Hello,

We supply hand bookbinders and historic houses. Both keep asking for a household book press that is also a piece of furniture: a screw press worked by hand, on its own floor stand, with two drawers under the bed. It will press books, paper and damp folded linen, often overnight, and must not slacken when left. It should look right in a nineteenth-century room, with no modern metalwork in sight.

The work measures up to 500 x 300 mm and 150 mm high, and may be 5 mm thicker at one edge than at the other. The bed should be 700 to 850 mm above the floor. Two hands pushing with 50 N each should put at least 600 N on the work. Stronger people will pull harder, so the frame must take 2,000 N without damage. The pressing faces must leave neither rust stains nor dents.

Each drawer holds folded cloth of 450 x 240 x 70 mm, about 4 kg. Both may be left two thirds open, and the press must not tip over.

It may take up 700 x 450 mm of floor with the drawers shut, and stand 1,650 mm high with the press wide open. We can't fix it to floor or wall. Many customers have narrow stairs, so we want 30 kg at most, coming apart with household tools into two loads of no more than 15 kg each. Rooms run from 35% humidity in winter to 65% in summer. Nothing should jam or split.

We expect to sell 60 a year at a middling price: better than flat-pack, well below a cabinetmaker's one-off. A small furniture workshop will make them. It can't pay for special tooling, has no taps for large threads, and its lathe won't swing a long board.

Regards

---

**Keeping 2,000 N out of the drawer case**

The hard case is 2,000 N between platen and bed, held for hours. Uprights fixed to the sides of the case would be the simplest layout, but each side would then carry 1,000 N of lift through its glued tenons. I close the force on itself instead: a beam over the screw, two uprights, and a bearer under the bed. The stand carries only weight and handle torque. The press also lifts off the stand when eight screws are undone, which answers the narrow stairs.

The case is 620 x 360 mm. The uprights stand within its width and leave 584 mm between them for 500 mm work.

**A wooden screw that stays where it is left**

A bought steel screw would turn more easily, but its thread would show above the beam. So screw and beam are both beech: 55 mm across, 12 mm pitch. The lead angle is atan(12/(π × 51)) = 4.3°, and the screw holds until friction falls to about 0.05.

A square thread wastes less effort. A 90° V keeps about 11 mm of each 12 mm pitch as wood at the root, where a square thread keeps 6, and its blunt 135° crest corners chip less. I choose the V and pay in friction. Hands 260 mm apart at 50 N give 13 N·m. With waxed wood (friction 0.24) the platen gets 13,000/(25.6 × tan 23° + 1.3) = 1,070 N. Dry (0.4), it gets 670 N; a square thread would give about 890 N.

Beech swells about 0.4% for each point of moisture. The humidity range is about five points, so the screw grows 55 × 0.004 × 5 = 1.1 mm, while the nut's hole hardly grows along the beam's grain. I give the thread 2.5 mm of play on the diameter; the rest covers ovality and cutting error.

**Two arms, because the press stands loose**

A single long lever would pull the press over. Two arms, 320 mm across, take equal and opposite pushes and never reach outside the 360 mm depth. At 2,000 N the torque is about 25 N·m, or 96 N a hand. That bends each arm's 19.9 mm spigot, where it enters the hub, to about 12 MPa.

Someone will still pull on one arm alone. So the legs of each end are dowelled to a cross foot of tinted beech, 450 x 60 x 55 mm, which reaches 45 mm past them at front and rear and stands on its two ends.

**A platen that follows uneven work**

The platen is a 19 mm mahogany panel with its grain left to right. A block, 320 x 90 x 45 mm, lies across that grain and spreads the force. Notches with 1.5 mm of play round the uprights stop the platen turning, so no separate guides are needed.

The screw's 44 mm journal sits in a 45 mm socket. A forked key in its groove lifts the platen, and a dry 5 mm beech peg, slanting down from the block's side through the key, locks it. Under load the screw sinks 2 mm, until a 16 mm pivot bears on a brass pad; the key then floats and carries no pressing force. The hub stays 1 mm over the block, which at mid-season allows at least atan(1/36.5) = 1.6° of tilt. Five millimetres over 300 mm is 1.0°.

**Where the force turns its corners**

- *Pivot, block and platen.* The pivot bears 2,000/201 = 10 MPa along the grain. In the block, 2,000 × 300/8 over 5,200 mm³, counting only the wood under the key's slot, gives 14 MPa. The peg's hole lies 10 mm off the middle, where the stress stays at about 13 MPa. Under 500 x 300 mm work the platen overhangs the block by 205 mm: 0.0133 × 205²/2 over 60 mm³ for each millimetre of depth is 4.7 MPa.
- *Beam, 120 x 55 mm.* The thread leaves 61.7 mm of width in the middle. Bending is 2,000 × 602/4 over 31,100 mm³, or 9.7 MPa.
- *Beam to upright.* Forks in the beam's ends grip a dovetail waist, and the beam pushes up on shoulders 6 mm wide. If these took everything, they would bear 2,000/(4 × 6 × 18) = 4.6 MPa. At least 50 mm of upright stands above them, so that they do not shear off.
- *Upright to bearer.* Each foot hooks 5 mm under the bearer: 1,000/(5 × 96) = 2.1 MPa. The 7 mm web behind the hook, less its three screw holes, sees about 11 MPa in tension and bending.
- *Bearer, 96 x 36 mm beech.* 2,000 × 589/4 over 20,700 mm³ gives 14 MPa. Bearer and bed together sag about 1.3 mm.

**Case and drawers through the seasons**

The legs and visible front are mahogany; the sides and back are tinted pine. A side in one piece would be 266 mm high, and its glued ends would fight about 3 mm of movement. I split it. The upper board is glued and pegged; the lower is only pegged, near its bottom edge, and swells into a 1.5 mm seam behind a shiplap. From mid-season it moves about 1 mm either way.

The bed is screwed to the bearer along its middle. Slots in two cleats let its front and rear move.

The drawers run on wooden runners, with 1 mm at each side and 1.5 mm above. A 98.5 mm drawer front swells about 1.2 mm over the year. Kickers hold the upper drawer level when it is pulled out, and the upper runners do the same for the lower one. The bottoms are 6 mm plywood, which needs no room to swell.

**Sixty a year with stock cutters**

Screw, arms and knobs are turned. The beam will not swing in the lathe, so its thread is milled with a stock 90° double-angle cutter. A separate turned nut would need a larger hole in a beam that has only 61.7 mm left beside the thread. Boards are sawn, then routed for tenons, mortises and housings; inside corners keep the cutter's radius and the tenons are rounded to match. Bed and platen are edge-glued, then planed as one panel. The platen's plugs come from a stock plug cutter, the key's peg from 5 mm rod. Runners, kickers, guides and stops are cut from moulded strip with one section all along.

We buy 30 countersunk wood screws and 22 beech dowels, 8 x 40 mm. The four screws in the platen are brass, against rust on damp linen.

**Building it as two units**

The two ends of the stand are glued first, each with its cross foot, then joined by rails and back boards, squared and pegged. On the bench the uprights are glued into the beam, the screw is wound in from below and the arms are glued in. Platen, key, peg, bed and bearer follow without glue, so the screw can come out again. The press is lowered onto the stand and screwed up through the cleats, and the drawers go in last.

**Check against the brief**

- Work size and opening: met; 581 mm between the platen's notches, 356 mm deep, opening 175 mm.
- Uneven work: met by calculation at mid-season, 1.6° against 1.0° for 300 mm work. Work narrower than 5 × 36.5 = 183 mm isn't covered: the buyer must say how narrow it gets, and the hub's gap and the socket grow to suit. In a damp summer the swollen journal leaves only about 1.1°, to be tested.
- Bed height: met, 775 mm.
- 600 N from two light hands: met, waxed (1,070 N) or dry (670 N). With each arm 20 mm shorter, a dry thread would give only 670 × 220/260 = 570 N. The thread should still be kept waxed, and a tin of wax, not yet in the parts list, is to go with each press.
- 2,000 N: met by the sums above: bending reaches 14 MPa, where clear mahogany breaks at about 80 and beech at about 100, and the shoulders' 4.6 MPa stays under the 7 or so that crushes beech across the grain; a proof load is still to be tested. Nothing stops two strong hands from giving about 4,700 N, which the proof load must reach without a break.
- Holding overnight: the screw locks itself; settling of work and wood is to be tested.
- Stains: met; the platen's screws are brass, and the bed's steel ones end at least 5 mm below its face. Dents: met. Four open 10 mm countersinks in the platen's face would let the block come off, but could mark bare work. So the screws lie 6 mm deep under mahogany plugs, glued in and planed flush, and the block stays on.
- Drawers: met, 500 x 270 x 80 mm inside. Two thirds out and loaded, they tip with about 2 N·m against 50 N·m.
- Floor space and height: met; 620 x 450 mm over the cross feet, 1,487 mm with the screw up. The depth is all that is allowed.
- Mass: met by estimate, 26.3 kg; the press is about 12 kg and the stand about 14 kg, to be weighed. The stand is close to 15 kg; if it is over, a drawer can travel with the press.
- Humidity: the thread has the play, and so have drawers fitted at mid-season. The platen's screw holes give the shanks 0.5 mm either way for about 0.4 mm of movement, which is close, but round countersinks hold the heads; they must become flat seats for pan-headed screws. The key's own grip is in doubt. It has 0.08 mm of tightness and will slacken in a dry winter, when it shrinks 37 × 0.0024 × 2.5 = 0.2 mm, though the platen's weight still grips it. To be tested. Under pressure that grip is gone, and without the peg the raised platen could drop on a hand. The peg may slacken too, but its slant keeps it in; this is to be tested with the key.
- Standing loose: met with two hands. On the legs alone, a pull of about 40 N on one arm would tip the press. The cross feet, 1 kg each, raise that to 258 × 0.217/1.07 = 52 N, as the weight lies 7 mm ahead of the middle. That is just over a light hand's 50 N and to be tested; with both loaded drawers two thirds out, (50 − 2)/1.07 = 45 N tips it, a miss. Even 30 kg would hold only 60 N, so a stronger pull on one arm can still tip the press. A notice stencilled in cream paint on the beam's front, calling for both hands, isn't in the model yet and would cure neither. The feet must reach further, and the buyer has still to be asked for more than 450 mm. At 25 N·m the feet need friction of 25/(258 × 0.335) = 0.29 to stay put, to be tested.
- Period look: met; no metal is in sight, as the plugs hide the four brass screws under the platen.
- Price: not costed; wood, bought parts and workshop hours must be priced before release.

**What comes next**

1. Settle the cross feet's length with the buyer, then try them with a 50 N pull on one arm, loaded drawers out, and the key and its peg after drying to winter humidity: no release before both hold.
2. Load a frame to 2,000 N without damage, then to 4,700 N without a break, also before release.
3. Weigh press and stand, and settle which of them the second drawer travels with.

design.py (build123d, millimetres) builds the pieces and their assembly, and ends with product, the parts list, where each made piece names the folder of its shop programs. Its other words: bodies: what moves as one, the first standing still; joins: how the copies of a body hold; joints: a tree, each at 0 in the pose drawn; stops: copies that meet at the end of a range; loops: pins that close a linkage; order: each copy with the way it comes from, and how far; show: about six seconds of the product at work; comes_out: pulls right out; along: threaded on before the wire is fixed; carries: the load of its use; yearly: how many are made in a year; spec: the ratings, loads, sizes and flows of such a product; lead: screwed in along its way.

FILE: design.py
"""Wooden screw press on a stand with two drawers."""
from collections import namedtuple
from math import atan2, copysign, degrees, radians, tan

from build123d import *


SIDES = (-1, 1)
ON_FLOOR = (Align.CENTER, Align.CENTER, Align.MIN)

# Stand
WIDTH, DEPTH, BED_TOP, BED_T = 620, 360, 775, 20
LEG, FOOT, FOOT_BEVEL = 48, 44, 1.5  # the inner faces taper below the case
CROSS_L, CROSS_W, CROSS_H = 450, 60, 55  # a cross foot under each end reaches past the legs, against tipping
CROSS_BEVEL, CROSS_PAD, CROSS_RISE = 25, 80, 3  # it stands on its two ends
EDGE_R, EASE = 2, 1  # rounded and broken edges
RAIL_H, MID_RAIL_H, OPENING_H = 50, 16, 100
UPPER_BOARD_H, SEAM = 106, 1.5  # each side is two boards with a seam between them
SHIPLAP = 10  # the two boards of a side or the back overlap dry, so that each can swell
BOARD_T, RAIL_T = 18, 38
CASE_TOP = BED_TOP - BED_T
UPPER_SILL = CASE_TOP - RAIL_H - OPENING_H
LOWER_SILL = UPPER_SILL - MID_RAIL_H - OPENING_H
SILLS = (UPPER_SILL, LOWER_SILL)
TAPER_TOP = LOWER_SILL - RAIL_H
LOWER_BOARD_H = CASE_TOP - UPPER_BOARD_H - SEAM + SHIPLAP - LOWER_SILL
TOP_RAIL_Z, MID_RAIL_Z, BOTTOM_RAIL_Z = CASE_TOP - RAIL_H / 2, UPPER_SILL - MID_RAIL_H / 2, LOWER_SILL - RAIL_H / 2
UPPER_BOARD_Z, LOWER_BOARD_Z = CASE_TOP - UPPER_BOARD_H / 2, LOWER_SILL + LOWER_BOARD_H / 2
RAIL_L, SIDE_L = WIDTH - 2 * LEG, DEPTH - 2 * LEG

# Joinery and drawer tracks
FIT, END_PLAY = 0.2, 0.5  # room for glue across a joint and behind its end
SLIP = 0.5  # play of what is pushed in dry
SHOULDER, MID_SHOULDER, TENON_L, LONG_TENON = 10, 3, 24, 34
BOARD_TENON, RAIL_TENON, SHIPLAP_DEPTH = BOARD_T - SHOULDER, RAIL_T - 2 * SHOULDER, (BOARD_T + FIT) / 2
MORTISE_R = 3  # tenons are rounded to fill their mortises, and bear on their edges
PEG_IN, LOW_PEG_Z = 20, LOWER_SILL + 12  # a peg's distance from the shoulder, and the height of the sides' lower pegs
BACK_PEG_IN, BACK_PEG_SHIFT = 12, 20  # the back's pegs pass clear of the sides'
RUNNER_W, RUNNER_SEAT, RUNNER_IN = 45, 25, LEG - RAIL_T  # width, and how wide and deep it sits in a leg
KICKER_T, KICKER_Z = 12, CASE_TOP - RAIL_H
STRIP_W, STRIP_T = LEG - BOARD_T, 20  # a guide lies flat against the side board, a stop stands on edge
CLEAT_L, CLEAT_W, CLEAT_T = 480, 36, 25
CLEAT_FACES = (RAIL_T - DEPTH / 2, DEPTH / 2 - BOARD_T)  # the insides of top rail and back

# Press frame: beam, uprights and bearer close on themselves, and the stand only carries them
UPRIGHT_W, UPRIGHT_T, UPRIGHT_H, ARCH = 96, 18, 495, 5  # height above the case, and rise of the arched top
BEAM_W, BEAM_H, BEAM_R, BEAM_Z = 120, 55, 4, 1167
BEAM_BEVEL_L, BEAM_BEVEL_W = 8, 4  # at the ends of its front and rear faces
DOVETAIL_W, DOVETAIL_ANGLE = 84, 8  # at the wide end of the upright's waist
WAIST_TOP, WAIST_H = BEAM_Z + BEAM_H / 2 - CASE_TOP, BEAM_H + SLIP  # the beam bears on the upper shoulders
WAIST_NECK = DOVETAIL_W - 2 * WAIST_H * tan(radians(DOVETAIL_ANGLE))
LAP_L, LAP_T, HOOK = 75, 12, 5  # the upright's foot, and the depth of its housing that hooks under the bearer
LAP_HOUSING, LAP_HOUSING_R = (UPRIGHT_W + 2 * SLIP, LAP_L + 5, LAP_T + SLIP), 5  # in the side board
INNER_X = WIDTH / 2 - UPRIGHT_T
BEARER_L, BEARER_H = 2 * (INNER_X + HOOK), 36

# Platen
DAYLIGHT, PLATEN_L, PLATEN_W, PLATEN_T = 60, 616, 356, 19  # daylight is the opening over the bed
GUIDE_PLAY = 1.5  # round each upright
BLOCK_L, BLOCK_W, BLOCK_H, BLOCK_END, BEVEL_ANGLE = 320, 90, 45, 31, 30
BEVEL_FALL = degrees(atan2(BLOCK_H - BLOCK_END, BLOCK_L / 2))  # the side bevels deepen from the middle to the ends
KEY_HEAD_L, KEY_HEAD_W, KEY_HEAD_T, KEY_Z = 7, 38, 8, 28
KEY_W, KEY_T, KEY_PAST = 37, 7, 30  # the blade; its prongs reach past the screw's axis into the far wall
KEY_TIGHT = 0.08  # it is tapped in tight along the block's grain, and drifted out from the far side
KEY_MORTISE, KEY_MORTISE_Z = (KEY_W - KEY_TIGHT, KEY_T + FIT), KEY_Z - FIT / 2  # its roof lies on the key
KEY_PEG_D, KEY_PEG_L, KEY_PEG_IN = 5, 35, 26  # it locks the key, and is drawn by the end that stands proud
KEY_PEG_AT = Location((BLOCK_W / 2, 10, 38), (0, 45, 0))  # in the block's side, off its weakest section
SOCKET_D, SOCKET_FLOOR, PAD_T = 45, 10, 3  # a brass pad lies on the socket's floor
PLATEN_Z = BED_TOP + DAYLIGHT
BLOCK_Z = PLATEN_Z + PLATEN_T

# Screw: right-hand 90 degree V thread; z counts from the hub's underside
THREAD_D, ROOT_D, PITCH, THREAD_FLAT, RUN_OUT_Z = 55, 45, 12, 1, 128
THREAD_PLAY = 2.5
NUT_FLAT = 0.2  # at the root of the nut's thread
NUT_BORE, NUT_ROOT_D = ROOT_D + THREAD_PLAY, THREAD_D + THREAD_FLAT + THREAD_PLAY
NUT_TURNS = BEAM_H // PITCH + 2
HANDLE_SPAN, HANDLE_TURN = 320, 60
ARM_Z, ARM_SEAT, COLLAR_D = 56, 36, 25  # each arm's collar sits on a flat, so far from the axis
HUB_GAP = 3  # over the block while the platen hangs; the hub's rim meets it only if the platen tilts
PIVOT_GAP = 2  # over the pad while the platen hangs; it lets the platen tilt without the key prying in its groove
SPIGOT_D, SPIGOT_L, GLUE_PLAY = 20, 34, 0.1
GROOVE_D, GROOVE_W, JOURNAL_PLAY = 26, 10, 1
PIVOT_D, PIVOT_H = 16, 1.5  # the journal's end presses on the pad with a small face, to turn lightly
JOURNAL_L = HUB_GAP + BLOCK_H - SOCKET_FLOOR - PAD_T - PIVOT_GAP
JOURNAL_D, FORK_W = SOCKET_D - JOURNAL_PLAY, GROOVE_D + JOURNAL_PLAY
HUB_Z = BLOCK_Z + BLOCK_H + HUB_GAP
GROOVE_Z = BLOCK_Z + KEY_Z - KEY_T / 2 - HUB_Z  # the groove's lower wall carries the key
RUN_OUT_TURN = (HUB_Z + RUN_OUT_Z - BEAM_Z) / PITCH * 360 - HANDLE_TURN
LIFT = BEAM_Z - BEAM_H / 2 - HUB_Z - RUN_OUT_Z + PITCH / 2  # until the cone under the thread seats in the nut's mouth

# Drawers
DRAWER_PLAY, HEADROOM, PULLED = 1, 1.5, 110
DRAWER_W, DRAWER_H, FRONT_T, WALL_T = RAIL_L - 2 * DRAWER_PLAY, OPENING_H - HEADROOM, 18, 11
DRAWER_L, BACK_T = 300, 12
TAIL_L, TAIL_ANGLE, PIN, HALF_PIN = BACK_T, 8, 4, 5  # lap dovetails: two wide tails between narrow pins
TAIL_R, BACK_PIN = 3.5, 8  # the tails' inner edges are rounded to bed in their sockets
WALL_L, TAIL_LEAN = DRAWER_L - FRONT_T + TAIL_L, TAIL_L * tan(radians(TAIL_ANGLE))
BOTTOM_T, BOTTOM_Z, BOTTOM_IN = 6, 10, 4
BOTTOM_W, BOTTOM_L = DRAWER_W - 2 * (WALL_T - BOTTOM_IN + SLIP), DRAWER_L - FRONT_T + BOTTOM_IN - SLIP
BACK_Z, BACK_TOP = BOTTOM_Z + BOTTOM_T, DRAWER_H - 2  # air escapes over the back
STOP_L = DEPTH - BOARD_T - DRAWER_L  # the stops butt against the back of the case
KNOB_X = 152
KNOB_HOLE = 12

# Fasteners: countersunk wood screws (diameter, length, pilot, clearance), and beech dowels as pegs
SCREWS = (5, 40, 3.5, 5.5), (4, 50, 2.8, 5), (4, 40, 2.8, 5), (3, 20, 2, 3.4)
LAP_SCREW, DEEP_SCREW, LONG_SCREW, SHORT_SCREW = SCREWS
DOWEL_D, DOWEL_L = 8, 40
FOOT_PEGS = (12, 32)  # from a leg's outer face; these dowels stand upright between leg and cross foot
CROSS_PEGS = [s * (DEPTH / 2 - y) for s in SIDES for y in FOOT_PEGS]
BED_SCREW_X, BED_SCREW_OUT, SLOT = (-210, -70, 70, 210), 22, 3  # out from the rail; slots let the bed shrink
BED_SCREWS = [(x, y - copysign(BED_SCREW_OUT, y)) for y in CLEAT_FACES for x in BED_SCREW_X]
CLEAT_SCREW_X, BEARER_SCREW_X, LAP_SCREW_Y = (-170, 0, 170), (-200, 200), (-30, 0, 30)
BLOCK_SCREW_X, BLOCK_SCREW_Y, SUNK = 28, 70, 6  # heads lie deep below the pressing face, under flush plugs
PLUG_D, PLUG_T = 10, SUNK - END_PLAY
BLOCK_SCREWS = [(a * BLOCK_SCREW_X, b * BLOCK_SCREW_Y) for a in SIDES for b in SIDES]
BOTTOM_SCREW_X = 130

# Turned profiles: rows of (diameter, z), or (diameter, z, radius) at the end of an arc; a cove's radius is negative
JOURNAL = [(0, -JOURNAL_L), (PIVOT_D, -JOURNAL_L), (JOURNAL_D, PIVOT_H - JOURNAL_L), (JOURNAL_D, 0)]
HUB = [(73, 0), (69, 19, 13), (69, 22), (66, 23.5), (69, 84, 100), (73, 86), (73, 88.5), (73, 102, 9), (67, 103),
       (67, 106), (62, 106.5), (58, 112, -10), (THREAD_D, 113)]
RUN_OUT = [(THREAD_D, RUN_OUT_Z - PITCH / 2), (ROOT_D - THREAD_FLAT, RUN_OUT_Z - THREAD_FLAT / 2),
           (ROOT_D - THREAD_FLAT, RUN_OUT_Z + THREAD_FLAT / 2), (THREAD_D, RUN_OUT_Z + PITCH / 2)]
FINIAL = [(THREAD_D, 401), (31, 415, 25), (23, 416), (23, 427.5, -6), (23, 429.5), (33, 434),
          (40, 440, 14), (37, 445, 4), (32, 445.5), (21, 463.5, 35), (0, 469, 13)]
ARM_L = HANDLE_SPAN / 2 - ARM_SEAT
ARM = [(COLLAR_D, 0), (COLLAR_D, 8), (22, 10), (22, 13, 2), (20, 14.5), (21, 60), (24, ARM_L - 12, -500), (0, ARM_L, 12)]
KNOB = [(38, 0), (38, 2), (31, 6, 4), (22, 13.5, -5), (30, 17.5), (38, 26, 11.5), (26, 35.5, 11), (0, 38, 35)]
KNOB_RINGS, RING_R = [(38, 25.5), (37, 29)], 0.5  # two incised lines round the bun

# What lies between two legs: its sizes, its middle above the floor, its tenons' thickness and length, their shoulders
# below and above, room in the mortise to swell into, and its peg (from the shoulder, above the floor)
Board = namedtuple("Board", "length thick wide z tenon_t tenon_l below above room peg", defaults=(SHOULDER, SHOULDER, 0, None))
TOP_RAIL = Board(RAIL_L, RAIL_T, RAIL_H, TOP_RAIL_Z, RAIL_TENON, TENON_L)
MID_RAIL = TOP_RAIL._replace(wide=MID_RAIL_H, z=MID_RAIL_Z, below=MID_SHOULDER, above=MID_SHOULDER)
BOTTOM_RAIL = TOP_RAIL._replace(z=BOTTOM_RAIL_Z, tenon_l=LONG_TENON, peg=(PEG_IN, BOTTOM_RAIL_Z))
UPPER_SIDE = Board(SIDE_L, BOARD_T, UPPER_BOARD_H, UPPER_BOARD_Z, BOARD_TENON, LONG_TENON, peg=(PEG_IN, UPPER_BOARD_Z))
LOWER_SIDE = UPPER_SIDE._replace(wide=LOWER_BOARD_H, z=LOWER_BOARD_Z, below=0, room=SEAM, peg=(PEG_IN, LOW_PEG_Z))
UPPER_BACK = UPPER_SIDE._replace(length=RAIL_L, tenon_l=TENON_L, peg=(BACK_PEG_IN, UPPER_BOARD_Z - BACK_PEG_SHIFT))
LOWER_BACK = LOWER_SIDE._replace(length=RAIL_L, tenon_l=TENON_L, peg=(BACK_PEG_IN, LOW_PEG_Z + BACK_PEG_SHIFT))
RAILS, SIDE_BOARDS, BACK_BOARDS = (TOP_RAIL, MID_RAIL, BOTTOM_RAIL), (UPPER_SIDE, LOWER_SIDE), (UPPER_BACK, LOWER_BACK)


def tenon(board):
    """How far the tenon's middle lies behind and above the board's, and its thickness and height."""
    return (SHOULDER + (board.tenon_t - board.thick) / 2, (board.below - board.above) / 2,
            board.tenon_t, board.wide - board.below - board.above)


def mortises(boards):
    """In a leg: rows of (middle from the outer face, middle above the floor, width, height, depth)"""
    return [(board.thick / 2 + y, board.z + z + board.room / 2, thick + FIT, high + FIT + board.room, board.tenon_l + END_PLAY)
            for board in boards for y, z, thick, high in [tenon(board)]]


def peg_places(boards):
    """In a leg: rows of (from the outer edge, above the floor)."""
    return [(LEG - board.peg[0], board.peg[1]) for board in boards if board.peg]


def two_tails(low, high, half_pin, pin):
    """Lower and upper edge of each tail, at its wide end."""
    middle = (low + high) / 2
    return [(low + half_pin, middle - pin / 2), (middle + pin / 2, high - half_pin)]


TRACKS = [*[(sill - MID_RAIL_H, MID_RAIL_H) for sill in SILLS], (KICKER_Z, KICKER_T)]  # underside and thickness
TRACK_HOUSINGS = [(LEG + MORTISE_R - RUNNER_SEAT / 2, z + (thick + FIT) / 2, RUNNER_SEAT + 2 * MORTISE_R, thick + FIT, RUNNER_IN)
                  for z, thick in TRACKS]
FRONT_TAILS, BACK_TAILS = two_tails(0, DRAWER_H, HALF_PIN, PIN), two_tails(BACK_Z, BACK_TOP, BACK_PIN, BACK_PIN)


def turned(rows):
    """A solid of revolution about Z."""
    with BuildPart() as body:
        with BuildSketch(Plane.XZ):
            with BuildLine():
                for (d0, z0, *_), (d1, z1, *arc) in zip(rows, rows[1:] + rows[:1]):
                    if arc:
                        RadiusArc((d0 / 2, z0), (d1 / 2, z1), -arc[0])
                    else:
                        Line((d0 / 2, z0), (d1 / 2, z1))
            make_face()
        revolve(axis=Axis.Z)
    return body.part


def spigot(hole, length):
    """Profile of a spigot under z = 0 that is glued into that hole."""
    d = hole - GLUE_PLAY
    return [(0, -length), (d, -length), (d, 0)]


def thread_turn(root_d, flat, mouth_d):
    """One turn of a V groove with a flat at its root; it starts on +X at z = 0."""
    mouth = flat + abs(mouth_d - root_d)
    with BuildPart() as groove:
        with BuildLine():
            Helix(PITCH, PITCH, THREAD_D / 2)
        with BuildSketch(Plane.XZ):
            Polygon((root_d / 2, -flat / 2), (mouth_d / 2, -mouth / 2),
                    (mouth_d / 2, mouth / 2), (root_d / 2, flat / 2), align=None)
        sweep(is_frenet=True)
    return groove.part


def pilot_depth(screw, through):
    return screw[1] - through + END_PLAY


# ---- Stand

def leg(boards):
    """The outer corner stands on the Z axis; rails or back boards enter from +X, side boards and tracks from +Y."""
    with BuildPart() as post:
        for z, size in ((CROSS_H, FOOT), (TAPER_TOP, LEG), (CASE_TOP, LEG)):
            with BuildSketch(Plane.XY.offset(z)):
                RectangleRounded(size, size, EDGE_R, align=Align.MIN)
        loft(ruled=True)
        chamfer(post.edges().group_by(Axis.Z)[0], FOOT_BEVEL)
        with Locations([Location((FOOT / 2, y, CROSS_H), (180, 0, 0)) for y in FOOT_PEGS]):
            Hole(DOWEL_D / 2, (DOWEL_L + END_PLAY) / 2)
        for face, inward, rows in ((Plane.YZ.offset(LEG), -1, mortises(boards)),
                                   (Plane.XZ.offset(-LEG), 1, mortises(SIDE_BOARDS) + TRACK_HOUSINGS)):
            for across, z, wide, high, deep in rows:
                with BuildSketch(face), Locations((across, z)):
                    RectangleRounded(wide, high, MORTISE_R)
                extrude(amount=inward * deep, mode=Mode.SUBTRACT)
        for face, places in ((Plane.XZ, peg_places(boards)), (Plane.YZ, peg_places(SIDE_BOARDS))):
            with Locations(face), Locations(places):
                Hole(DOWEL_D / 2, DOWEL_L + END_PLAY)
    return post.part


def make_front_left_leg():
    return leg(RAILS)


def make_front_right_leg():
    return mirror(leg(RAILS), Plane.YZ)


def make_rear_left_leg():
    return mirror(leg(BACK_BOARDS), Plane.YZ)


def make_rear_right_leg():
    return leg(BACK_BOARDS)


def make_cross_foot():
    """Lies along X under both legs of an end; its outer face is y = 0."""
    with BuildPart() as foot:
        Box(CROSS_L, CROSS_W, CROSS_H, align=(Align.CENTER, Align.MIN, Align.MIN))
        chamfer(foot.edges().filter_by(Axis.Y).group_by(Axis.Z)[-1], CROSS_BEVEL)
        chamfer(foot.edges(), EASE)
        Box(CROSS_L - 2 * CROSS_PAD, 2 * CROSS_W, 2 * CROSS_RISE, mode=Mode.SUBTRACT)
        with Locations([(x, FOOT / 2, CROSS_H) for x in CROSS_PEGS]):
            Hole(DOWEL_D / 2, (DOWEL_L + END_PLAY) / 2)
    return foot.part


def tenoned(board):
    """A board along X with a tenon at each end; its outer face is -Y."""
    y, z, thick, high = tenon(board)
    with BuildPart() as blank:
        with BuildSketch(Plane.YZ), Locations((y, z)):
            RectangleRounded(thick, high, MORTISE_R)
        extrude(amount=board.length / 2 + board.tenon_l, both=True)
        chamfer(blank.faces().filter_by(Plane.YZ).edges(), EASE)
        Box(board.length, board.thick, board.wide)
        if board.peg:
            with Locations(Plane.XZ), Locations([(s * (board.length / 2 + board.peg[0]), board.peg[1] - board.z) for s in SIDES]):
                Hole(DOWEL_D / 2)
    return blank.part


def shiplapped(board, edge):
    """The upper board is rebated inside its lower edge (-1), the lower one outside its upper edge (1)."""
    with BuildPart() as lapped:
        add(tenoned(board))
        with Locations((0, -edge * board.thick / 2, edge * board.wide / 2)):
            Box(board.length, 2 * SHIPLAP_DEPTH, 2 * SHIPLAP, mode=Mode.SUBTRACT)
    return lapped.part


def cleated(blank, board):
    """Drills the pilot holes for a cleat's screws into the inner face."""
    with BuildPart() as drilled:
        add(blank)
        with Locations(Plane.XZ.offset(-board.thick / 2)), Locations([(x, (board.wide - CLEAT_T) / 2) for x in CLEAT_SCREW_X]):
            Hole(DEEP_SCREW[2] / 2, pilot_depth(DEEP_SCREW, CLEAT_W))
    return drilled.part


def make_top_rail():
    return cleated(tenoned(TOP_RAIL), TOP_RAIL)


def make_middle_rail():
    return tenoned(MID_RAIL)


def make_bottom_rail():
    return tenoned(BOTTOM_RAIL)


def make_upper_back():
    return cleated(shiplapped(UPPER_BACK, -1), UPPER_BACK)


def make_lower_back():
    return shiplapped(LOWER_BACK, 1)


def make_upper_side():
    wide, long, deep = LAP_HOUSING
    with BuildPart() as board:
        add(shiplapped(UPPER_SIDE, -1))
        with BuildSketch(Plane.XZ.offset(-BOARD_T / 2)), Locations((0, UPPER_BOARD_H / 2)):  # the upright's foot drops in
            RectangleRounded(wide, 2 * long, LAP_HOUSING_R)
        extrude(amount=deep, mode=Mode.SUBTRACT)
    return board.part


def make_lower_side():
    return shiplapped(LOWER_SIDE, 1)


def track(thick):
    with BuildPart() as strip:
        with BuildSketch(Plane.XZ), Locations((0, thick / 2)):
            RectangleRounded(RUNNER_W, thick, MORTISE_R)
        extrude(amount=SIDE_L / 2 + RUNNER_IN - END_PLAY, both=True)
    return strip.part


def make_runner():
    return track(MID_RAIL_H)


def make_kicker():
    """Lies over a side of the upper drawer, and keeps it from tipping."""
    return track(KICKER_T)


def make_guide():
    with BuildPart() as guide:
        Box(STRIP_W, SIDE_L - 2 * END_PLAY, STRIP_T, align=ON_FLOOR)
    return guide.part


def make_stop():
    with BuildPart() as stop:
        Box(STRIP_T, STOP_L, STRIP_W, align=ON_FLOOR)
    return stop.part

def make_cleat():
    """Carries the bed's screws; it lies against top rail or back at y = 0, with its underside at z = 0."""
    d, _, _, clear = LONG_SCREW
    with BuildPart() as cleat:
        Box(CLEAT_L, CLEAT_W, CLEAT_T, align=(Align.CENTER, Align.MIN, Align.MIN))
        for wide, deep, taper in ((clear, CLEAT_T, 0), (2 * d, d / 2, 45)):
            with BuildSketch(), Locations([(x, BED_SCREW_OUT) for x in BED_SCREW_X]):
                SlotCenterToCenter(SLOT, wide, rotation=90)
            extrude(amount=deep, taper=taper, mode=Mode.SUBTRACT)
        with Locations([Location((x, CLEAT_W, CLEAT_T / 2), (-90, 0, 0)) for x in CLEAT_SCREW_X]):
            CounterSinkHole(DEEP_SCREW[3] / 2, DEEP_SCREW[0], counter_sink_angle=90)
    return cleat.part


# ---- Press

def panel(length, wide, thick, play):
    """Bed or platen, notched for the uprights. Its boards are edge-glued first and then planed as one piece"""
    with BuildPart() as board:
        Box(length, wide, thick, align=ON_FLOOR)
        chamfer(board.edges().filter_by(Plane.XY), EASE)
        with BuildSketch(), GridLocations(WIDTH, 0, 2, 1):
            RectangleRounded(2 * (UPRIGHT_T + play), UPRIGHT_W + 2 * play, EDGE_R)  # round corners
        extrude(amount=thick, mode=Mode.SUBTRACT)
    return board.part


def make_bed_board():
    with BuildPart() as board:
        add(panel(WIDTH, DEPTH, BED_T, SLIP))
        with Locations(BED_SCREWS + [(x, 0) for x in BEARER_SCREW_X]):
            Hole(LONG_SCREW[2] / 2, pilot_depth(LONG_SCREW, CLEAT_T))
    return board.part


def make_bearer():
    """Lies under the bed, and is housed and screwed in both uprights' feet."""
    with BuildPart() as bearer:
        Box(BEARER_L, UPRIGHT_W, BEARER_H)
        with Locations([Location((s * BEARER_L / 2, y, 0), (0, s * 90, 0)) for s in SIDES for y in LAP_SCREW_Y]):
            Hole(LAP_SCREW[2] / 2, pilot_depth(LAP_SCREW, LAP_T - HOOK))
        with Locations([Location((x, 0, -BEARER_H / 2), (180, 0, 0)) for x in BEARER_SCREW_X]):
            CounterSinkHole(DEEP_SCREW[3] / 2, DEEP_SCREW[0], counter_sink_angle=90)
    return bearer.part


def waist(play=0):
    """The dovetail that the beam's fork grips; its wide end lies on y = 0."""
    with BuildSketch() as section, Locations((0, -WAIST_H / 2)):
        Trapezoid(DOVETAIL_W + play, WAIST_H, 90 - DOVETAIL_ANGLE, rotation=180)
    return section.sketch


def upright_outline():
    """From the foot to the arched top; the shoulder that stands on the side board is at height 0."""
    with BuildSketch() as outline:
        with BuildLine():
            corner = (UPRIGHT_W / 2, UPRIGHT_H - ARCH)
            Polyline((0, -LAP_L), (UPRIGHT_W / 2, -LAP_L), corner)
            mirror(about=Plane.YZ)
            ThreePointArc(corner, (0, UPRIGHT_H), (-corner[0], corner[1]))
        make_face()
    return outline.sketch

def make_upright():
    """The outer face is -Y."""
    d, _, _, clear = LAP_SCREW
    cheek = UPRIGHT_T / 2 - LAP_T
    with BuildPart() as upright:
        with BuildSketch(Plane.XY.offset(-LAP_L)):
            RectangleRounded(UPRIGHT_W, UPRIGHT_T, EDGE_R)
        extrude(amount=LAP_L + UPRIGHT_H)
        with BuildSketch(Plane.XZ):
            add(upright_outline())
            with Locations((0, WAIST_TOP)):
                Rectangle(UPRIGHT_W, WAIST_H, align=(Align.CENTER, Align.MAX), mode=Mode.SUBTRACT)
                add(waist())
        extrude(amount=UPRIGHT_T, both=True, mode=Mode.INTERSECT)
        with Locations((0, cheek)):
            Box(UPRIGHT_W, UPRIGHT_T, LAP_L, align=(Align.CENTER, Align.MAX, Align.MAX), mode=Mode.SUBTRACT)
        with Locations((0, UPRIGHT_T / 2, -BEARER_H)):
            Box(UPRIGHT_W, 2 * HOOK, BEARER_H + SLIP, align=ON_FLOOR, mode=Mode.SUBTRACT)
        with Locations([Location((x, cheek, -BEARER_H / 2), (90, 0, 0)) for x in LAP_SCREW_Y]):
            CounterSinkHole(clear / 2, d, counter_sink_angle=90)
    return upright.part


def make_beam():
    with BuildPart() as beam:
        with BuildSketch(Plane.YZ):
            RectangleRounded(BEAM_W, BEAM_H, BEAM_R)
        extrude(amount=WIDTH / 2, both=True)
        with BuildSketch(), GridLocations(WIDTH, BEAM_W, 2, 2):
            Polygon((BEAM_BEVEL_L, 0), (0, BEAM_BEVEL_W), (-BEAM_BEVEL_L, 0), (0, -BEAM_BEVEL_W), align=None)
        extrude(amount=BEAM_H, both=True, mode=Mode.SUBTRACT)
        with BuildSketch(Plane.YZ.offset(INNER_X), Plane.YZ.offset(-WIDTH / 2)), Locations((0, BEAM_H / 2)):
            add(waist(FIT))
        extrude(amount=UPRIGHT_T, mode=Mode.SUBTRACT)
        with Locations(Location((0, 0, -BEAM_H / 2), (180, 0, 0))):  # the mouth leads the screw in and stops it
            CounterSinkHole(NUT_BORE / 2, THREAD_D / 2, counter_sink_angle=90)
        groove = thread_turn(NUT_ROOT_D - NUT_FLAT, NUT_FLAT, NUT_BORE - THREAD_FLAT / 2)
        for turn in range(-NUT_TURNS // 2, NUT_TURNS // 2):
            add(Location((0, 0, turn * PITCH), 180) * groove, mode=Mode.SUBTRACT)
    return beam.part


def make_screw():
    with BuildPart() as screw:
        add(turned(JOURNAL + HUB + RUN_OUT + FINIAL))
        with BuildSketch(Plane.XZ), Locations((GROOVE_D / 2, GROOVE_Z)):  # groove for the key
            Rectangle(JOURNAL_D, GROOVE_W, align=Align.MIN)
        revolve(axis=Axis.Z, mode=Mode.SUBTRACT)
        with Locations([Location((s * ARM_SEAT, 0, ARM_Z), (0, s * 90, 0)) for s in SIDES]):
            Cylinder((COLLAR_D + END_PLAY) / 2, COLLAR_D, align=ON_FLOOR, mode=Mode.SUBTRACT)
            Hole(SPIGOT_D / 2, ARM_SEAT)
        groove = thread_turn(ROOT_D, THREAD_FLAT, THREAD_D + THREAD_FLAT / 2)
        for z in range(RUN_OUT_Z, FINIAL[1][1], PITCH):
            add(Location((0, 0, z), RUN_OUT_TURN) * groove, mode=Mode.SUBTRACT)
    return screw.part


def make_handle_arm():
    return turned(spigot(SPIGOT_D, SPIGOT_L) + ARM)


def make_platen_board():
    d, _, _, clear = LONG_SCREW
    with BuildPart() as board:
        add(panel(PLATEN_L, PLATEN_W, PLATEN_T, GUIDE_PLAY))
        with Locations([Location((x, y, SUNK), (180, 0, 0)) for x, y in BLOCK_SCREWS]):
            CounterSinkHole(clear / 2, d, counter_sink_angle=90)
            Cylinder(PLUG_D / 2, SUNK, align=ON_FLOOR, mode=Mode.SUBTRACT)
    return board.part


def make_pressure_block():
    with BuildPart() as block:
        Box(BLOCK_W / 2, BLOCK_L / 2, BLOCK_H, align=Align.MIN)
        split(bisect_by=Plane(Pos(0, BLOCK_L / 2, BLOCK_END) * Rot(X=-BEVEL_ANGLE)), keep=Keep.BOTTOM)
        split(bisect_by=Plane(Pos(BLOCK_W / 2, 0, BLOCK_H) * Rot(X=-BEVEL_FALL) * Rot(Y=BEVEL_ANGLE)), keep=Keep.BOTTOM)
        mirror(about=Plane.XZ)
        mirror(about=Plane.YZ)
        with Locations((0, 0, BLOCK_H)):
            Hole(SOCKET_D / 2, BLOCK_H - SOCKET_FLOOR)
        with BuildSketch(Plane.YZ), Locations((0, KEY_MORTISE_Z)):
            RectangleRounded(*KEY_MORTISE, MORTISE_R)
        extrude(amount=BLOCK_W / 2, both=True, mode=Mode.SUBTRACT)
        with Locations(KEY_PEG_AT):
            Cylinder(KEY_PEG_D / 2, 2 * KEY_PEG_IN, mode=Mode.SUBTRACT)
        with Locations(BLOCK_SCREWS):
            Hole(LONG_SCREW[2] / 2, pilot_depth(LONG_SCREW, PLATEN_T - SUNK))
    return block.part


def make_thrust_pad():
    with BuildPart() as pad:
        Cylinder(JOURNAL_D / 2, PAD_T, align=ON_FLOOR)
    return pad.part


def make_key():
    """Its fork straddles the journal's groove, round the origin."""
    with BuildPart() as key:
        with BuildSketch(Plane.YZ.offset(-KEY_PAST)):
            RectangleRounded(KEY_W, KEY_T, MORTISE_R)
        extrude(amount=KEY_PAST + BLOCK_W / 2)
        with Locations(((BLOCK_W + KEY_HEAD_L) / 2, 0)):
            Box(KEY_HEAD_L, KEY_HEAD_W, KEY_HEAD_T)
        with Locations((-KEY_PAST, 0)):
            Box(2 * KEY_PAST + FORK_W, FORK_W, KEY_HEAD_T, mode=Mode.SUBTRACT)
        with Locations(Pos(0, 0, -KEY_Z) * KEY_PEG_AT):  # bored with the block, then opened so that the peg grips only there
            Cylinder((KEY_PEG_D + SLIP) / 2, 2 * KEY_PEG_IN, mode=Mode.SUBTRACT)
    return key.part


def make_key_peg():
    """Pushed in dry; z = 0 lies at the block's side."""
    with BuildPart() as peg:
        with Locations((0, 0, END_PLAY - KEY_PEG_IN)):
            Cylinder((KEY_PEG_D + KEY_TIGHT) / 2, KEY_PEG_L, align=ON_FLOOR)
        chamfer(peg.edges().filter_by(GeomType.CIRCLE), EASE)
    return peg.part


def make_platen_plug():
    """Cut across the grain, to lie with the platen's own."""
    with BuildPart() as plug:
        Cylinder((PLUG_D - GLUE_PLAY) / 2, PLUG_T, align=ON_FLOOR)
    return plug.part


# ---- Drawers: heights count from the drawer's underside

def dovetails(tails, play=0):
    """The tails at a corner, mirrored about the drawer's outer face x = 0; they widen from y = 0 toward -Y."""
    with BuildPart() as row:
        with BuildSketch(Plane.XZ.offset(TAIL_L)):
            for z0, z1 in tails:
                with Locations((0, (z0 + z1) / 2)):
                    RectangleRounded(2 * WALL_T, z1 - z0 + play, TAIL_R)
        extrude(amount=-TAIL_L, taper=TAIL_ANGLE)
    return row.part


def socketed(thick, low, high, tails):
    """A drawer's front or back with the sockets for the tails; its inner face is y = 0, its wood toward -Y."""
    with BuildPart() as board:
        with Locations((0, 0, low)):
            Box(DRAWER_W, thick, high - low, align=(Align.CENTER, Align.MAX, Align.MIN))
        with GridLocations(DRAWER_W, 0, 2, 1):
            add(dovetails(tails, FIT), mode=Mode.SUBTRACT)
    return board.part


def make_drawer_front():
    with BuildPart() as front:
        add(socketed(FRONT_T, 0, DRAWER_H, FRONT_TAILS))
        chamfer(front.edges().group_by(Axis.Y)[0], EASE)
        with Locations((0, 0, BOTTOM_Z)):
            Box(DRAWER_W, 2 * BOTTOM_IN, BOTTOM_T + SLIP, align=ON_FLOOR, mode=Mode.SUBTRACT)
        with Locations(Plane.XZ), Locations([(s * KNOB_X, DRAWER_H / 2) for s in SIDES]):
            Hole(KNOB_HOLE / 2)
    return front.part


def make_drawer_back():
    with BuildPart() as back:
        add(socketed(BACK_T, BACK_Z, BACK_TOP, BACK_TAILS))
        with Locations([(s * BOTTOM_SCREW_X, -BACK_T / 2, BACK_Z) for s in SIDES]):
            Hole(SHORT_SCREW[2] / 2, pilot_depth(SHORT_SCREW, BOTTOM_T))
    return back.part


def make_right_drawer_side():
    """The inner face is x = 0."""
    base = WALL_L / 2 - TAIL_L
    with BuildPart() as side:
        Box(WALL_T, 2 * base, DRAWER_H, align=(Align.MIN, Align.CENTER, Align.MIN))
        add(Location((WALL_T, -base)) * dovetails(FRONT_TAILS))
        add(Location((WALL_T, base), 180) * dovetails(BACK_TAILS))
        split(bisect_by=Plane.YZ.offset(WALL_T), keep=Keep.BOTTOM)
        with Locations((0, 0, BOTTOM_Z)):
            Box(2 * BOTTOM_IN, WALL_L, BOTTOM_T + SLIP, align=ON_FLOOR, mode=Mode.SUBTRACT)
    return side.part


def make_left_drawer_side():
    return mirror(make_right_drawer_side(), Plane.YZ)


def make_drawer_bottom():
    """The rear edge is y = 0."""
    d, _, _, clear = SHORT_SCREW
    with BuildPart() as bottom:
        Box(BOTTOM_W, BOTTOM_L, BOTTOM_T, align=(Align.CENTER, Align.MAX, Align.MIN))
        with Locations([Location((s * BOTTOM_SCREW_X, -BACK_T / 2, 0), (180, 0, 0)) for s in SIDES]):
            CounterSinkHole(clear / 2, d, counter_sink_angle=90)
    return bottom.part


def make_knob():
    with BuildPart() as knob:
        add(turned(spigot(KNOB_HOLE, FRONT_T) + KNOB))
        for d, z in KNOB_RINGS:
            with Locations((0, 0, z)):
                Torus(d / 2, RING_R, mode=Mode.SUBTRACT)
    return knob.part


# ---- Bought

def make_wood_screw(d, length, *_):
    return turned([(0, -length), (0.1 * d, -length), (d, 1.2 * d - length), (d, -d / 2), (2 * d, 0), (0, 0)])


def make_dowel():
    with BuildPart() as dowel:
        Cylinder((DOWEL_D - GLUE_PLAY) / 2, DOWEL_L)
        chamfer(dowel.edges().filter_by(GeomType.CIRCLE), EASE)
    return dowel.part


if __name__ == "__main__":
    upper_side, lower_side, upright, cleat = make_upper_side(), make_lower_side(), make_upright(), make_cleat()
    runner, kicker, guide, stop = make_runner(), make_kicker(), make_guide(), make_stop()
    arm, knob, dowel = make_handle_arm(), make_knob(), make_dowel()
    cross_foot, platen_plug = make_cross_foot(), make_platen_plug()
    front, back, bottom = make_drawer_front(), make_drawer_back(), make_drawer_bottom()
    left_side, right_side = make_left_drawer_side(), make_right_drawer_side()
    lap_screw, deep_screw, long_screw, short_screw = (make_wood_screw(*size) for size in SCREWS)

    about, upward, forward, rearward = Rot(0, 0, 180), Rot(180, 0, 0), Rot(90, 0, 0), Rot(-90, 0, 0)
    ends = [Location((s * (WIDTH - BOARD_T) / 2, 0, 0), s * 90) for s in SIDES]
    hub = Location((0, 0, HUB_Z), HANDLE_TURN)
    drawers = (Pos(0, -DEPTH / 2, UPPER_SILL), Pos(0, -DEPTH / 2 - PULLED, LOWER_SILL))
    bottoms = [at * Pos(0, DRAWER_L, BOTTOM_Z) for at in drawers]
    tracks, track_x = [(s, sill) for s in SIDES for sill in SILLS], (RAIL_L - RUNNER_W) / 2 + RUNNER_SEAT
    cleats = [Location((0, y, CASE_TOP - CLEAT_T), turn) for y, turn in zip(CLEAT_FACES, (0, 180))]
    pegs = [Location((0, 0, board.peg[1]), turn) * Pos(s * (board.length / 2 + board.peg[0]), (DOWEL_L - across) / 2)
            for turn, across, boards in ((-90, WIDTH, SIDE_BOARDS), (90, WIDTH, SIDE_BOARDS),
                                         (0, DEPTH, [BOTTOM_RAIL]), (180, DEPTH, BACK_BOARDS))
            for board in boards for s in SIDES]
    pegs += [Pos(s * (WIDTH - FOOT) / 2, y, CROSS_H) * rearward for s in SIDES for y in CROSS_PEGS]
    feet = [end * Pos(0, UPRIGHT_T / 2 - LAP_T, CASE_TOP - BEARER_H / 2) for end in ends]

    assembly = Compound(children=[
        Pos(-WIDTH / 2, -DEPTH / 2) * make_front_left_leg(),  # Front left leg-1
        Pos(WIDTH / 2, -DEPTH / 2) * make_front_right_leg(),  # Front right leg-1
        Pos(-WIDTH / 2, DEPTH / 2) * about * make_rear_left_leg(),  # Rear left leg-1
        Pos(WIDTH / 2, DEPTH / 2) * about * make_rear_right_leg(),  # Rear right leg-1
        *[end * Pos(0, -BOARD_T / 2) * cross_foot for end in ends],  # Cross foot
        Pos(0, (RAIL_T - DEPTH) / 2, TOP_RAIL_Z) * make_top_rail(),  # Top rail-1
        Pos(0, (RAIL_T - DEPTH) / 2, MID_RAIL_Z) * make_middle_rail(),  # Middle rail-1
        Pos(0, (RAIL_T - DEPTH) / 2, BOTTOM_RAIL_Z) * make_bottom_rail(),  # Bottom rail-1
        Pos(0, (DEPTH - BOARD_T) / 2, UPPER_BOARD_Z) * about * make_upper_back(),  # Upper back-1
        Pos(0, (DEPTH - BOARD_T) / 2, LOWER_BOARD_Z) * about * make_lower_back(),  # Lower back-1
        *[end * Pos(0, 0, UPPER_BOARD_Z) * upper_side for end in ends],  # Upper side
        *[end * Pos(0, 0, LOWER_BOARD_Z) * lower_side for end in ends],  # Lower side
        *[Pos(s * track_x, 0, z - MID_RAIL_H) * runner for s, z in tracks],  # Runner
        *[Pos(s * track_x, 0, KICKER_Z) * kicker for s in SIDES],  # Kicker
        *[Pos(s * (RAIL_L + STRIP_W) / 2, 0, z) * guide for s, z in tracks],  # Guide
        *[Pos(s * (RAIL_L - STRIP_T) / 2, DRAWER_L + (STOP_L - DEPTH) / 2, z) * stop for s, z in tracks],  # Stop
        *[at * cleat for at in cleats],  # Cleat
        Pos(0, 0, CASE_TOP) * make_bed_board(),  # Bed board-1
        Pos(0, 0, CASE_TOP - BEARER_H / 2) * make_bearer(),  # Bearer-1
        *[end * Pos(0, 0, CASE_TOP) * upright for end in ends],  # Upright
        Pos(0, 0, BEAM_Z) * make_beam(),  # Beam-1
        hub * make_screw(),  # Screw-1
        *[hub * Location((s * ARM_SEAT, 0, ARM_Z), (0, s * 90, 0)) * arm for s in SIDES],  # Handle arm
        Pos(0, 0, PLATEN_Z) * make_platen_board(),  # Platen board-1
        Pos(0, 0, BLOCK_Z) * make_pressure_block(),  # Pressure block-1
        Pos(0, 0, BLOCK_Z + SOCKET_FLOOR) * make_thrust_pad(),  # Thrust pad-1
        Pos(0, 0, BLOCK_Z + KEY_Z) * make_key(),  # Key-1
        Pos(0, 0, BLOCK_Z) * KEY_PEG_AT * make_key_peg(),  # Key peg-1
        *[at * Pos(0, FRONT_T) * front for at in drawers],  # Drawer front
        *[at * Pos(WALL_T - DRAWER_W / 2, DRAWER_L - WALL_L / 2) * left_side for at in drawers],  # Left drawer side

        *[at * Pos(DRAWER_W / 2 - WALL_T, DRAWER_L - WALL_L / 2) * right_side for at in drawers],  # Right drawer side
        *[at * Pos(0, DRAWER_L - BACK_T) * about * back for at in drawers],  # Drawer back
        *[at * bottom for at in bottoms],  # Drawer bottom
        *[at * Pos(s * KNOB_X, 0, DRAWER_H / 2) * forward * knob for at in drawers for s in SIDES],  # Knob
        *[at * forward * dowel for at in pegs],  # Dowel
        *[Pos(x, y, CASE_TOP - CLEAT_T) * upward * long_screw for x, y in BED_SCREWS],  # Bed screw
        *[at * Pos(x, CLEAT_W, CLEAT_T / 2) * rearward * deep_screw for at in cleats for x in CLEAT_SCREW_X],  # Cleat screw
        *[Pos(x, 0, CASE_TOP - BEARER_H) * upward * deep_screw for x in BEARER_SCREW_X],  # Bearer screw
        *[at * Pos(x, 0) * forward * lap_screw for at in feet for x in LAP_SCREW_Y],  # Upright screw
        *[Pos(x, y, PLATEN_Z + SUNK) * upward * long_screw for x, y in BLOCK_SCREWS],  # Platen screw
        *[Pos(x, y, PLATEN_Z) * platen_plug for x, y in BLOCK_SCREWS],  # Platen plug
        *[at * Pos(s * BOTTOM_SCREW_X, -BACK_T / 2) * upward * short_screw for at in bottoms for s in SIDES],  # Drawer screw
    ])


# ---- Product

LEFT, RIGHT, AHEAD, BEHIND, BELOW, ABOVE = [-1, 0, 0], [1, 0, 0], [0, -1, 0], [0, 1, 0], [0, 0, -1], [0, 0, 1]
DOWN_TURN, UP_TURN = -DAYLIGHT / PITCH * 360, LIFT / PITCH * 360
LAP_NAME, DEEP_NAME, LONG_NAME, SHORT_NAME = (f"WOOD {d}x{length}" for d, length, *_ in SCREWS)
WOODS = {  # (wood, finish): pieces; where beech and pine show, their varnish or oil is tinted to match the mahogany
    ("mahogany", "mahogany"): ["Front left leg", "Front right leg", "Rear left leg", "Rear right leg", "Top rail", "Middle rail",
                               "Bottom rail", "Bed board", "Upright", "Platen board", "Pressure block", "Key", "Drawer front",
                               "Platen plug"],
    ("beech", "mahogany"): ["Beam", "Screw", "Handle arm", "Cross foot", "Key peg"],
    ("beech", "black paint"): ["Knob"],
    ("beech", "beech"): ["Bearer"],
    ("pine", "mahogany"): ["Upper side", "Lower side", "Upper back", "Lower back", "Runner"],
    ("pine", "pine"): ["Kicker", "Guide", "Stop", "Cleat", "Left drawer side", "Right drawer side", "Drawer back"],
    ("plywood", "pine"): ["Drawer bottom"],
}


def copies(name, first, last):
    return [f"{name}-{n}" for n in range(first, last + 1)]


def put(names, way, travel=50):
    return {"put": [names] if isinstance(names, str) else names, "from": list(way), "travel": travel}


def glued(these, those):
    return [[a, b, "glue"] for a in these for b in those]


def pegged(first, board, legs):
    """A peg is glued through each of the board's tenons."""
    return [[f"Dowel-{n}", other, "glue"] for n, post in enumerate(legs, first) for other in (board, f"{post} leg-1")]


def end_joins(n, hand):
    # the wide lower boards are pegged but not glued, so that they can shrink
    front_leg, rear_leg, tracks = f"Front {hand} leg-1", f"Rear {hand} leg-1", (2 * n - 1, 2 * n)
    legs = [f"Rear {hand}", f"Front {hand}"][::1 if hand == "left" else -1]
    return [*glued([f"Upper side-{n}", f"Kicker-{n}", *copies("Runner", *tracks)], [front_leg, rear_leg]),
            *glued(["Top rail-1", "Middle rail-1", "Bottom rail-1"], [front_leg]), ["Upper back-1", rear_leg, "glue"],
            *pegged(4 * n - 3, f"Upper side-{n}", legs), *pegged(4 * n - 1, f"Lower side-{n}", legs),
            *[[f"{strip}-{k}", f"Runner-{k}", "glue"] for strip in ("Guide", "Stop") for k in tracks],
            *glued([f"Cross foot-{n}"], [front_leg, rear_leg]),
            *glued(copies("Dowel", 4 * n + 11, 4 * n + 12), [front_leg, f"Cross foot-{n}"]),
            *glued(copies("Dowel", 4 * n + 13, 4 * n + 14), [rear_leg, f"Cross foot-{n}"])]


def end_steps(n, hand, outside, inside):
    tracks = (2 * n - 1, 2 * n)
    return {"group": f"{hand} end", "steps": [
        {"put": [f"Front {hand} leg-1"]}, put(f"Upper side-{n}", BEHIND), put(f"Lower side-{n}", BEHIND),
        put([f"Kicker-{n}", *copies("Runner", *tracks)], BEHIND), put(f"Rear {hand} leg-1", BEHIND),
        put(copies("Dowel", 4 * n - 3, 4 * n), outside), put(copies("Guide", *tracks), inside),
        put(copies("Dowel", 4 * n + 11, 4 * n + 14), BELOW), put(f"Cross foot-{n}", BELOW)]}


def cleat_steps(n, board, inside):
    return {"group": board.lower(), "steps": [
        {"put": [f"{board}-1"]}, put(f"Cleat-{n}", inside), put(copies("Cleat screw", 3 * n - 2, 3 * n), inside, 60)]}


def drawer_joins(n):
    return [*glued([f"Left drawer side-{n}", f"Right drawer side-{n}"], [f"Drawer front-{n}", f"Drawer back-{n}"]),
            *glued(copies("Knob", 2 * n - 1, 2 * n), [f"Drawer front-{n}"])]


def drawer_steps(n):
    return [{"put": [f"Left drawer side-{n}"]}, put([f"Drawer front-{n}", f"Drawer back-{n}"], RIGHT),
            put(f"Right drawer side-{n}", RIGHT), put(f"Drawer bottom-{n}", BEHIND, DRAWER_L),
            put(copies("Drawer screw", 2 * n - 1, 2 * n), BELOW), put(copies("Knob", 2 * n - 1, 2 * n), AHEAD)]


product = {
    "name": "Wooden screw press on a two-drawer stand",
    "yearly": 60,

    "pieces": {
        **{name: {"folder": name.lower().replace(" ", "_"), "material": wood, "finish": finish}
           for (wood, finish), names in WOODS.items() for name in names},
        "Thrust pad": {"folder": "thrust_pad", "material": "brass C360", "finish": "brass"},
        "Bed screw": {"bought": LONG_NAME},
        "Cleat screw": {"bought": DEEP_NAME},
        "Bearer screw": {"bought": DEEP_NAME},
        "Upright screw": {"bought": LAP_NAME},
        "Platen screw": {"bought": LONG_NAME, "material": "brass", "finish": "brass"},  # brass leaves no rust on damp linen
        "Drawer screw": {"bought": SHORT_NAME},
        "Dowel": {"bought": f"beech dowel {DOWEL_D} x {DOWEL_L}", "material": "beech", "finish": "mahogany", "grams": 1.4},
    },
    "bodies": {
        "frame": [],
        "screw": ["Screw-1", *copies("Handle arm", 1, 2)],
        "platen": ["Platen board-1", *copies("Platen screw", 1, 4), *copies("Platen plug", 1, 4),
                   "Pressure block-1", "Thrust pad-1", "Key-1", "Key peg-1"],
        "upper drawer": [name for step in drawer_steps(1) for name in step["put"]],
        "lower drawer": [name for step in drawer_steps(2) for name in step["put"]],
    },
    "joins": [
        *end_joins(1, "left"), *end_joins(2, "right"), *drawer_joins(1), *drawer_joins(2),
        *pegged(9, "Bottom rail-1", ["Front left", "Front right"]),
        *pegged(11, "Upper back-1", ["Rear right", "Rear left"]), *pegged(13, "Lower back-1", ["Rear right", "Rear left"]),
        ["Cleat-1", "Top rail-1", "glue"], ["Cleat-2", "Upper back-1", "glue"],
        *glued(copies("Upright", 1, 2), ["Beam-1"]), *glued(copies("Handle arm", 1, 2), ["Screw-1"]),
        ["Thrust pad-1", "Pressure block-1", "glue"], ["Key-1", "Pressure block-1", "press"],
        ["Key peg-1", "Pressure block-1", "press"], *glued(copies("Platen plug", 1, 4), ["Platen board-1"]),
    ],
    "joints": [
        # screw and nut are finished in wax oil; a lead angle of 4.3 degrees locks itself
        {"name": "screw", "type": "screw", "on": "frame", "moves": "screw", "at": [0, 0, BEAM_Z], "axis": ABOVE,
         "pitch": PITCH, "range": [DOWN_TURN, UP_TURN]},
        # the platen also rocks about 2 degrees on the journal, and hangs PIVOT_GAP under the pivot
        {"name": "journal", "type": "hinge", "on": "screw", "moves": "platen", "at": [0, 0, BLOCK_Z + KEY_Z], "axis": ABOVE},
        {"name": "upper drawer", "type": "slide", "on": "frame", "moves": "upper drawer", "at": [0, 0, UPPER_SILL],
         "axis": AHEAD, "range": [0, DRAWER_L], "comes_out": True},
        {"name": "lower drawer", "type": "slide", "on": "frame", "moves": "lower drawer", "at": [0, 0, LOWER_SILL],
         "axis": AHEAD, "range": [-PULLED, DRAWER_L - PULLED], "comes_out": True},
    ],
    "loops": [{"between": ["frame", "platen"], "type": "slot", "at": [INNER_X + UPRIGHT_T / 2, 0, PLATEN_Z + PLATEN_T / 2],
               "axis": RIGHT, "along": ABOVE}],  # no pin: notches round both uprights keep the platen from turning
    "stops": [
        # once the platen lies on the bed, the screw goes a third of a turn further to take up its play and press
        {"joint": "screw", "at": DOWN_TURN, "between": ["Platen board-1", "Bed board-1"]},
        {"joint": "screw", "at": UP_TURN, "between": ["Screw-1", "Beam-1"]},
        {"joint": "upper drawer", "at": 0, "between": ["Left drawer side-1", "Stop-1"]},
        {"joint": "lower drawer", "at": -PULLED, "between": ["Left drawer side-2", "Stop-2"]},
    ],
    "order": [
        # the stand is glued, squared and pegged on its own
        end_steps(1, "left", LEFT, RIGHT), end_steps(2, "right", RIGHT, LEFT),
        cleat_steps(1, "Top rail", BEHIND), cleat_steps(2, "Upper back", AHEAD),
        {"put": ["@left end"]}, put(["Middle rail-1", "Bottom rail-1", "Lower back-1"], RIGHT, 80),
        put("@top rail", RIGHT, 80), put("@upper back", RIGHT, 80), put("@right end", RIGHT, 80),
        put(copies("Dowel", 9, 10), AHEAD), put(copies("Dowel", 11, 14), BEHIND), put(copies("Stop", 1, 4), AHEAD, DEPTH),
        # the press is built on the bench; after the handle arms all is dry, so that the screw can be taken out again
        {"group": "platen", "steps": [{"put": ["Pressure block-1"]}, put("Thrust pad-1", ABOVE),
                                      put("Platen board-1", BELOW), put(copies("Platen screw", 1, 4), BELOW),
                                      put(copies("Platen plug", 1, 4), BELOW)]},
        {"group": "press", "steps": [
            {"put": ["Beam-1"]}, put("Upright-1", LEFT), put("Upright-2", RIGHT),
            {**put("Screw-1", BELOW, 20 * PITCH), "lead": PITCH, "at": [0, 0, BEAM_Z]},
            *[put(f"Handle arm-{n}", Vector(s, 0, 0).rotate(Axis.Z, HANDLE_TURN)) for n, s in enumerate(SIDES, 1)],
            put("@platen", BELOW, 250), put("Key-1", RIGHT, BLOCK_W),
            put("Key peg-1", Vector(1, 0, 1).normalized()), put("Bed board-1", BELOW, 120),
            put("Bearer-1", AHEAD, DEPTH), put(copies("Upright screw", 1, 3), LEFT), put(copies("Upright screw", 4, 6), RIGHT),
            put(copies("Bearer screw", 1, 2), BELOW, 60)]},
        put("@press", ABOVE, 100), put(copies("Bed screw", 1, 8), BELOW, DEPTH),
        {"group": "upper drawer", "steps": drawer_steps(1)}, put("@upper drawer", AHEAD, DEPTH),
        {"group": "lower drawer", "steps": drawer_steps(2)}, put("@lower drawer", AHEAD, DEPTH),
    ],
    "show": [
        {"move": {"screw": 3 * 360, "lower drawer": -PULLED}, "seconds": 1.2},
        {"move": {"screw": DOWN_TURN}, "seconds": 2.8},
        {"move": {"upper drawer": DRAWER_L / 2}, "seconds": 0.8},
        {"move": {"screw": 0, "upper drawer": 0, "lower drawer": 0}, "seconds": 1.7},
    ],
    "carries": [{"on": ["Drawer bottom-1"], "newtons": 50}, {"on": ["Drawer bottom-2"], "newtons": 50},
                {"on": ["Bed board-1"], "newtons": 2000}],  # it returns by the uprights, not the legs
    "spec": {
        "size": [WIDTH, None, HUB_Z + FINIAL[-1][1]], "grams": 26300,
        "work": [{"drive": "screw", "by": "hand", "out": "screw", "travel": 170, "newtons": 600}],
        # the working load; two hands at full force give about 4,700 N
        "loads": [{"on": "Beam-1", "newtons": 2000, "way": ABOVE, "at": [0, 0, BEAM_Z]}, {"joint": "screw", "newton_metres": 25}],
    },
}
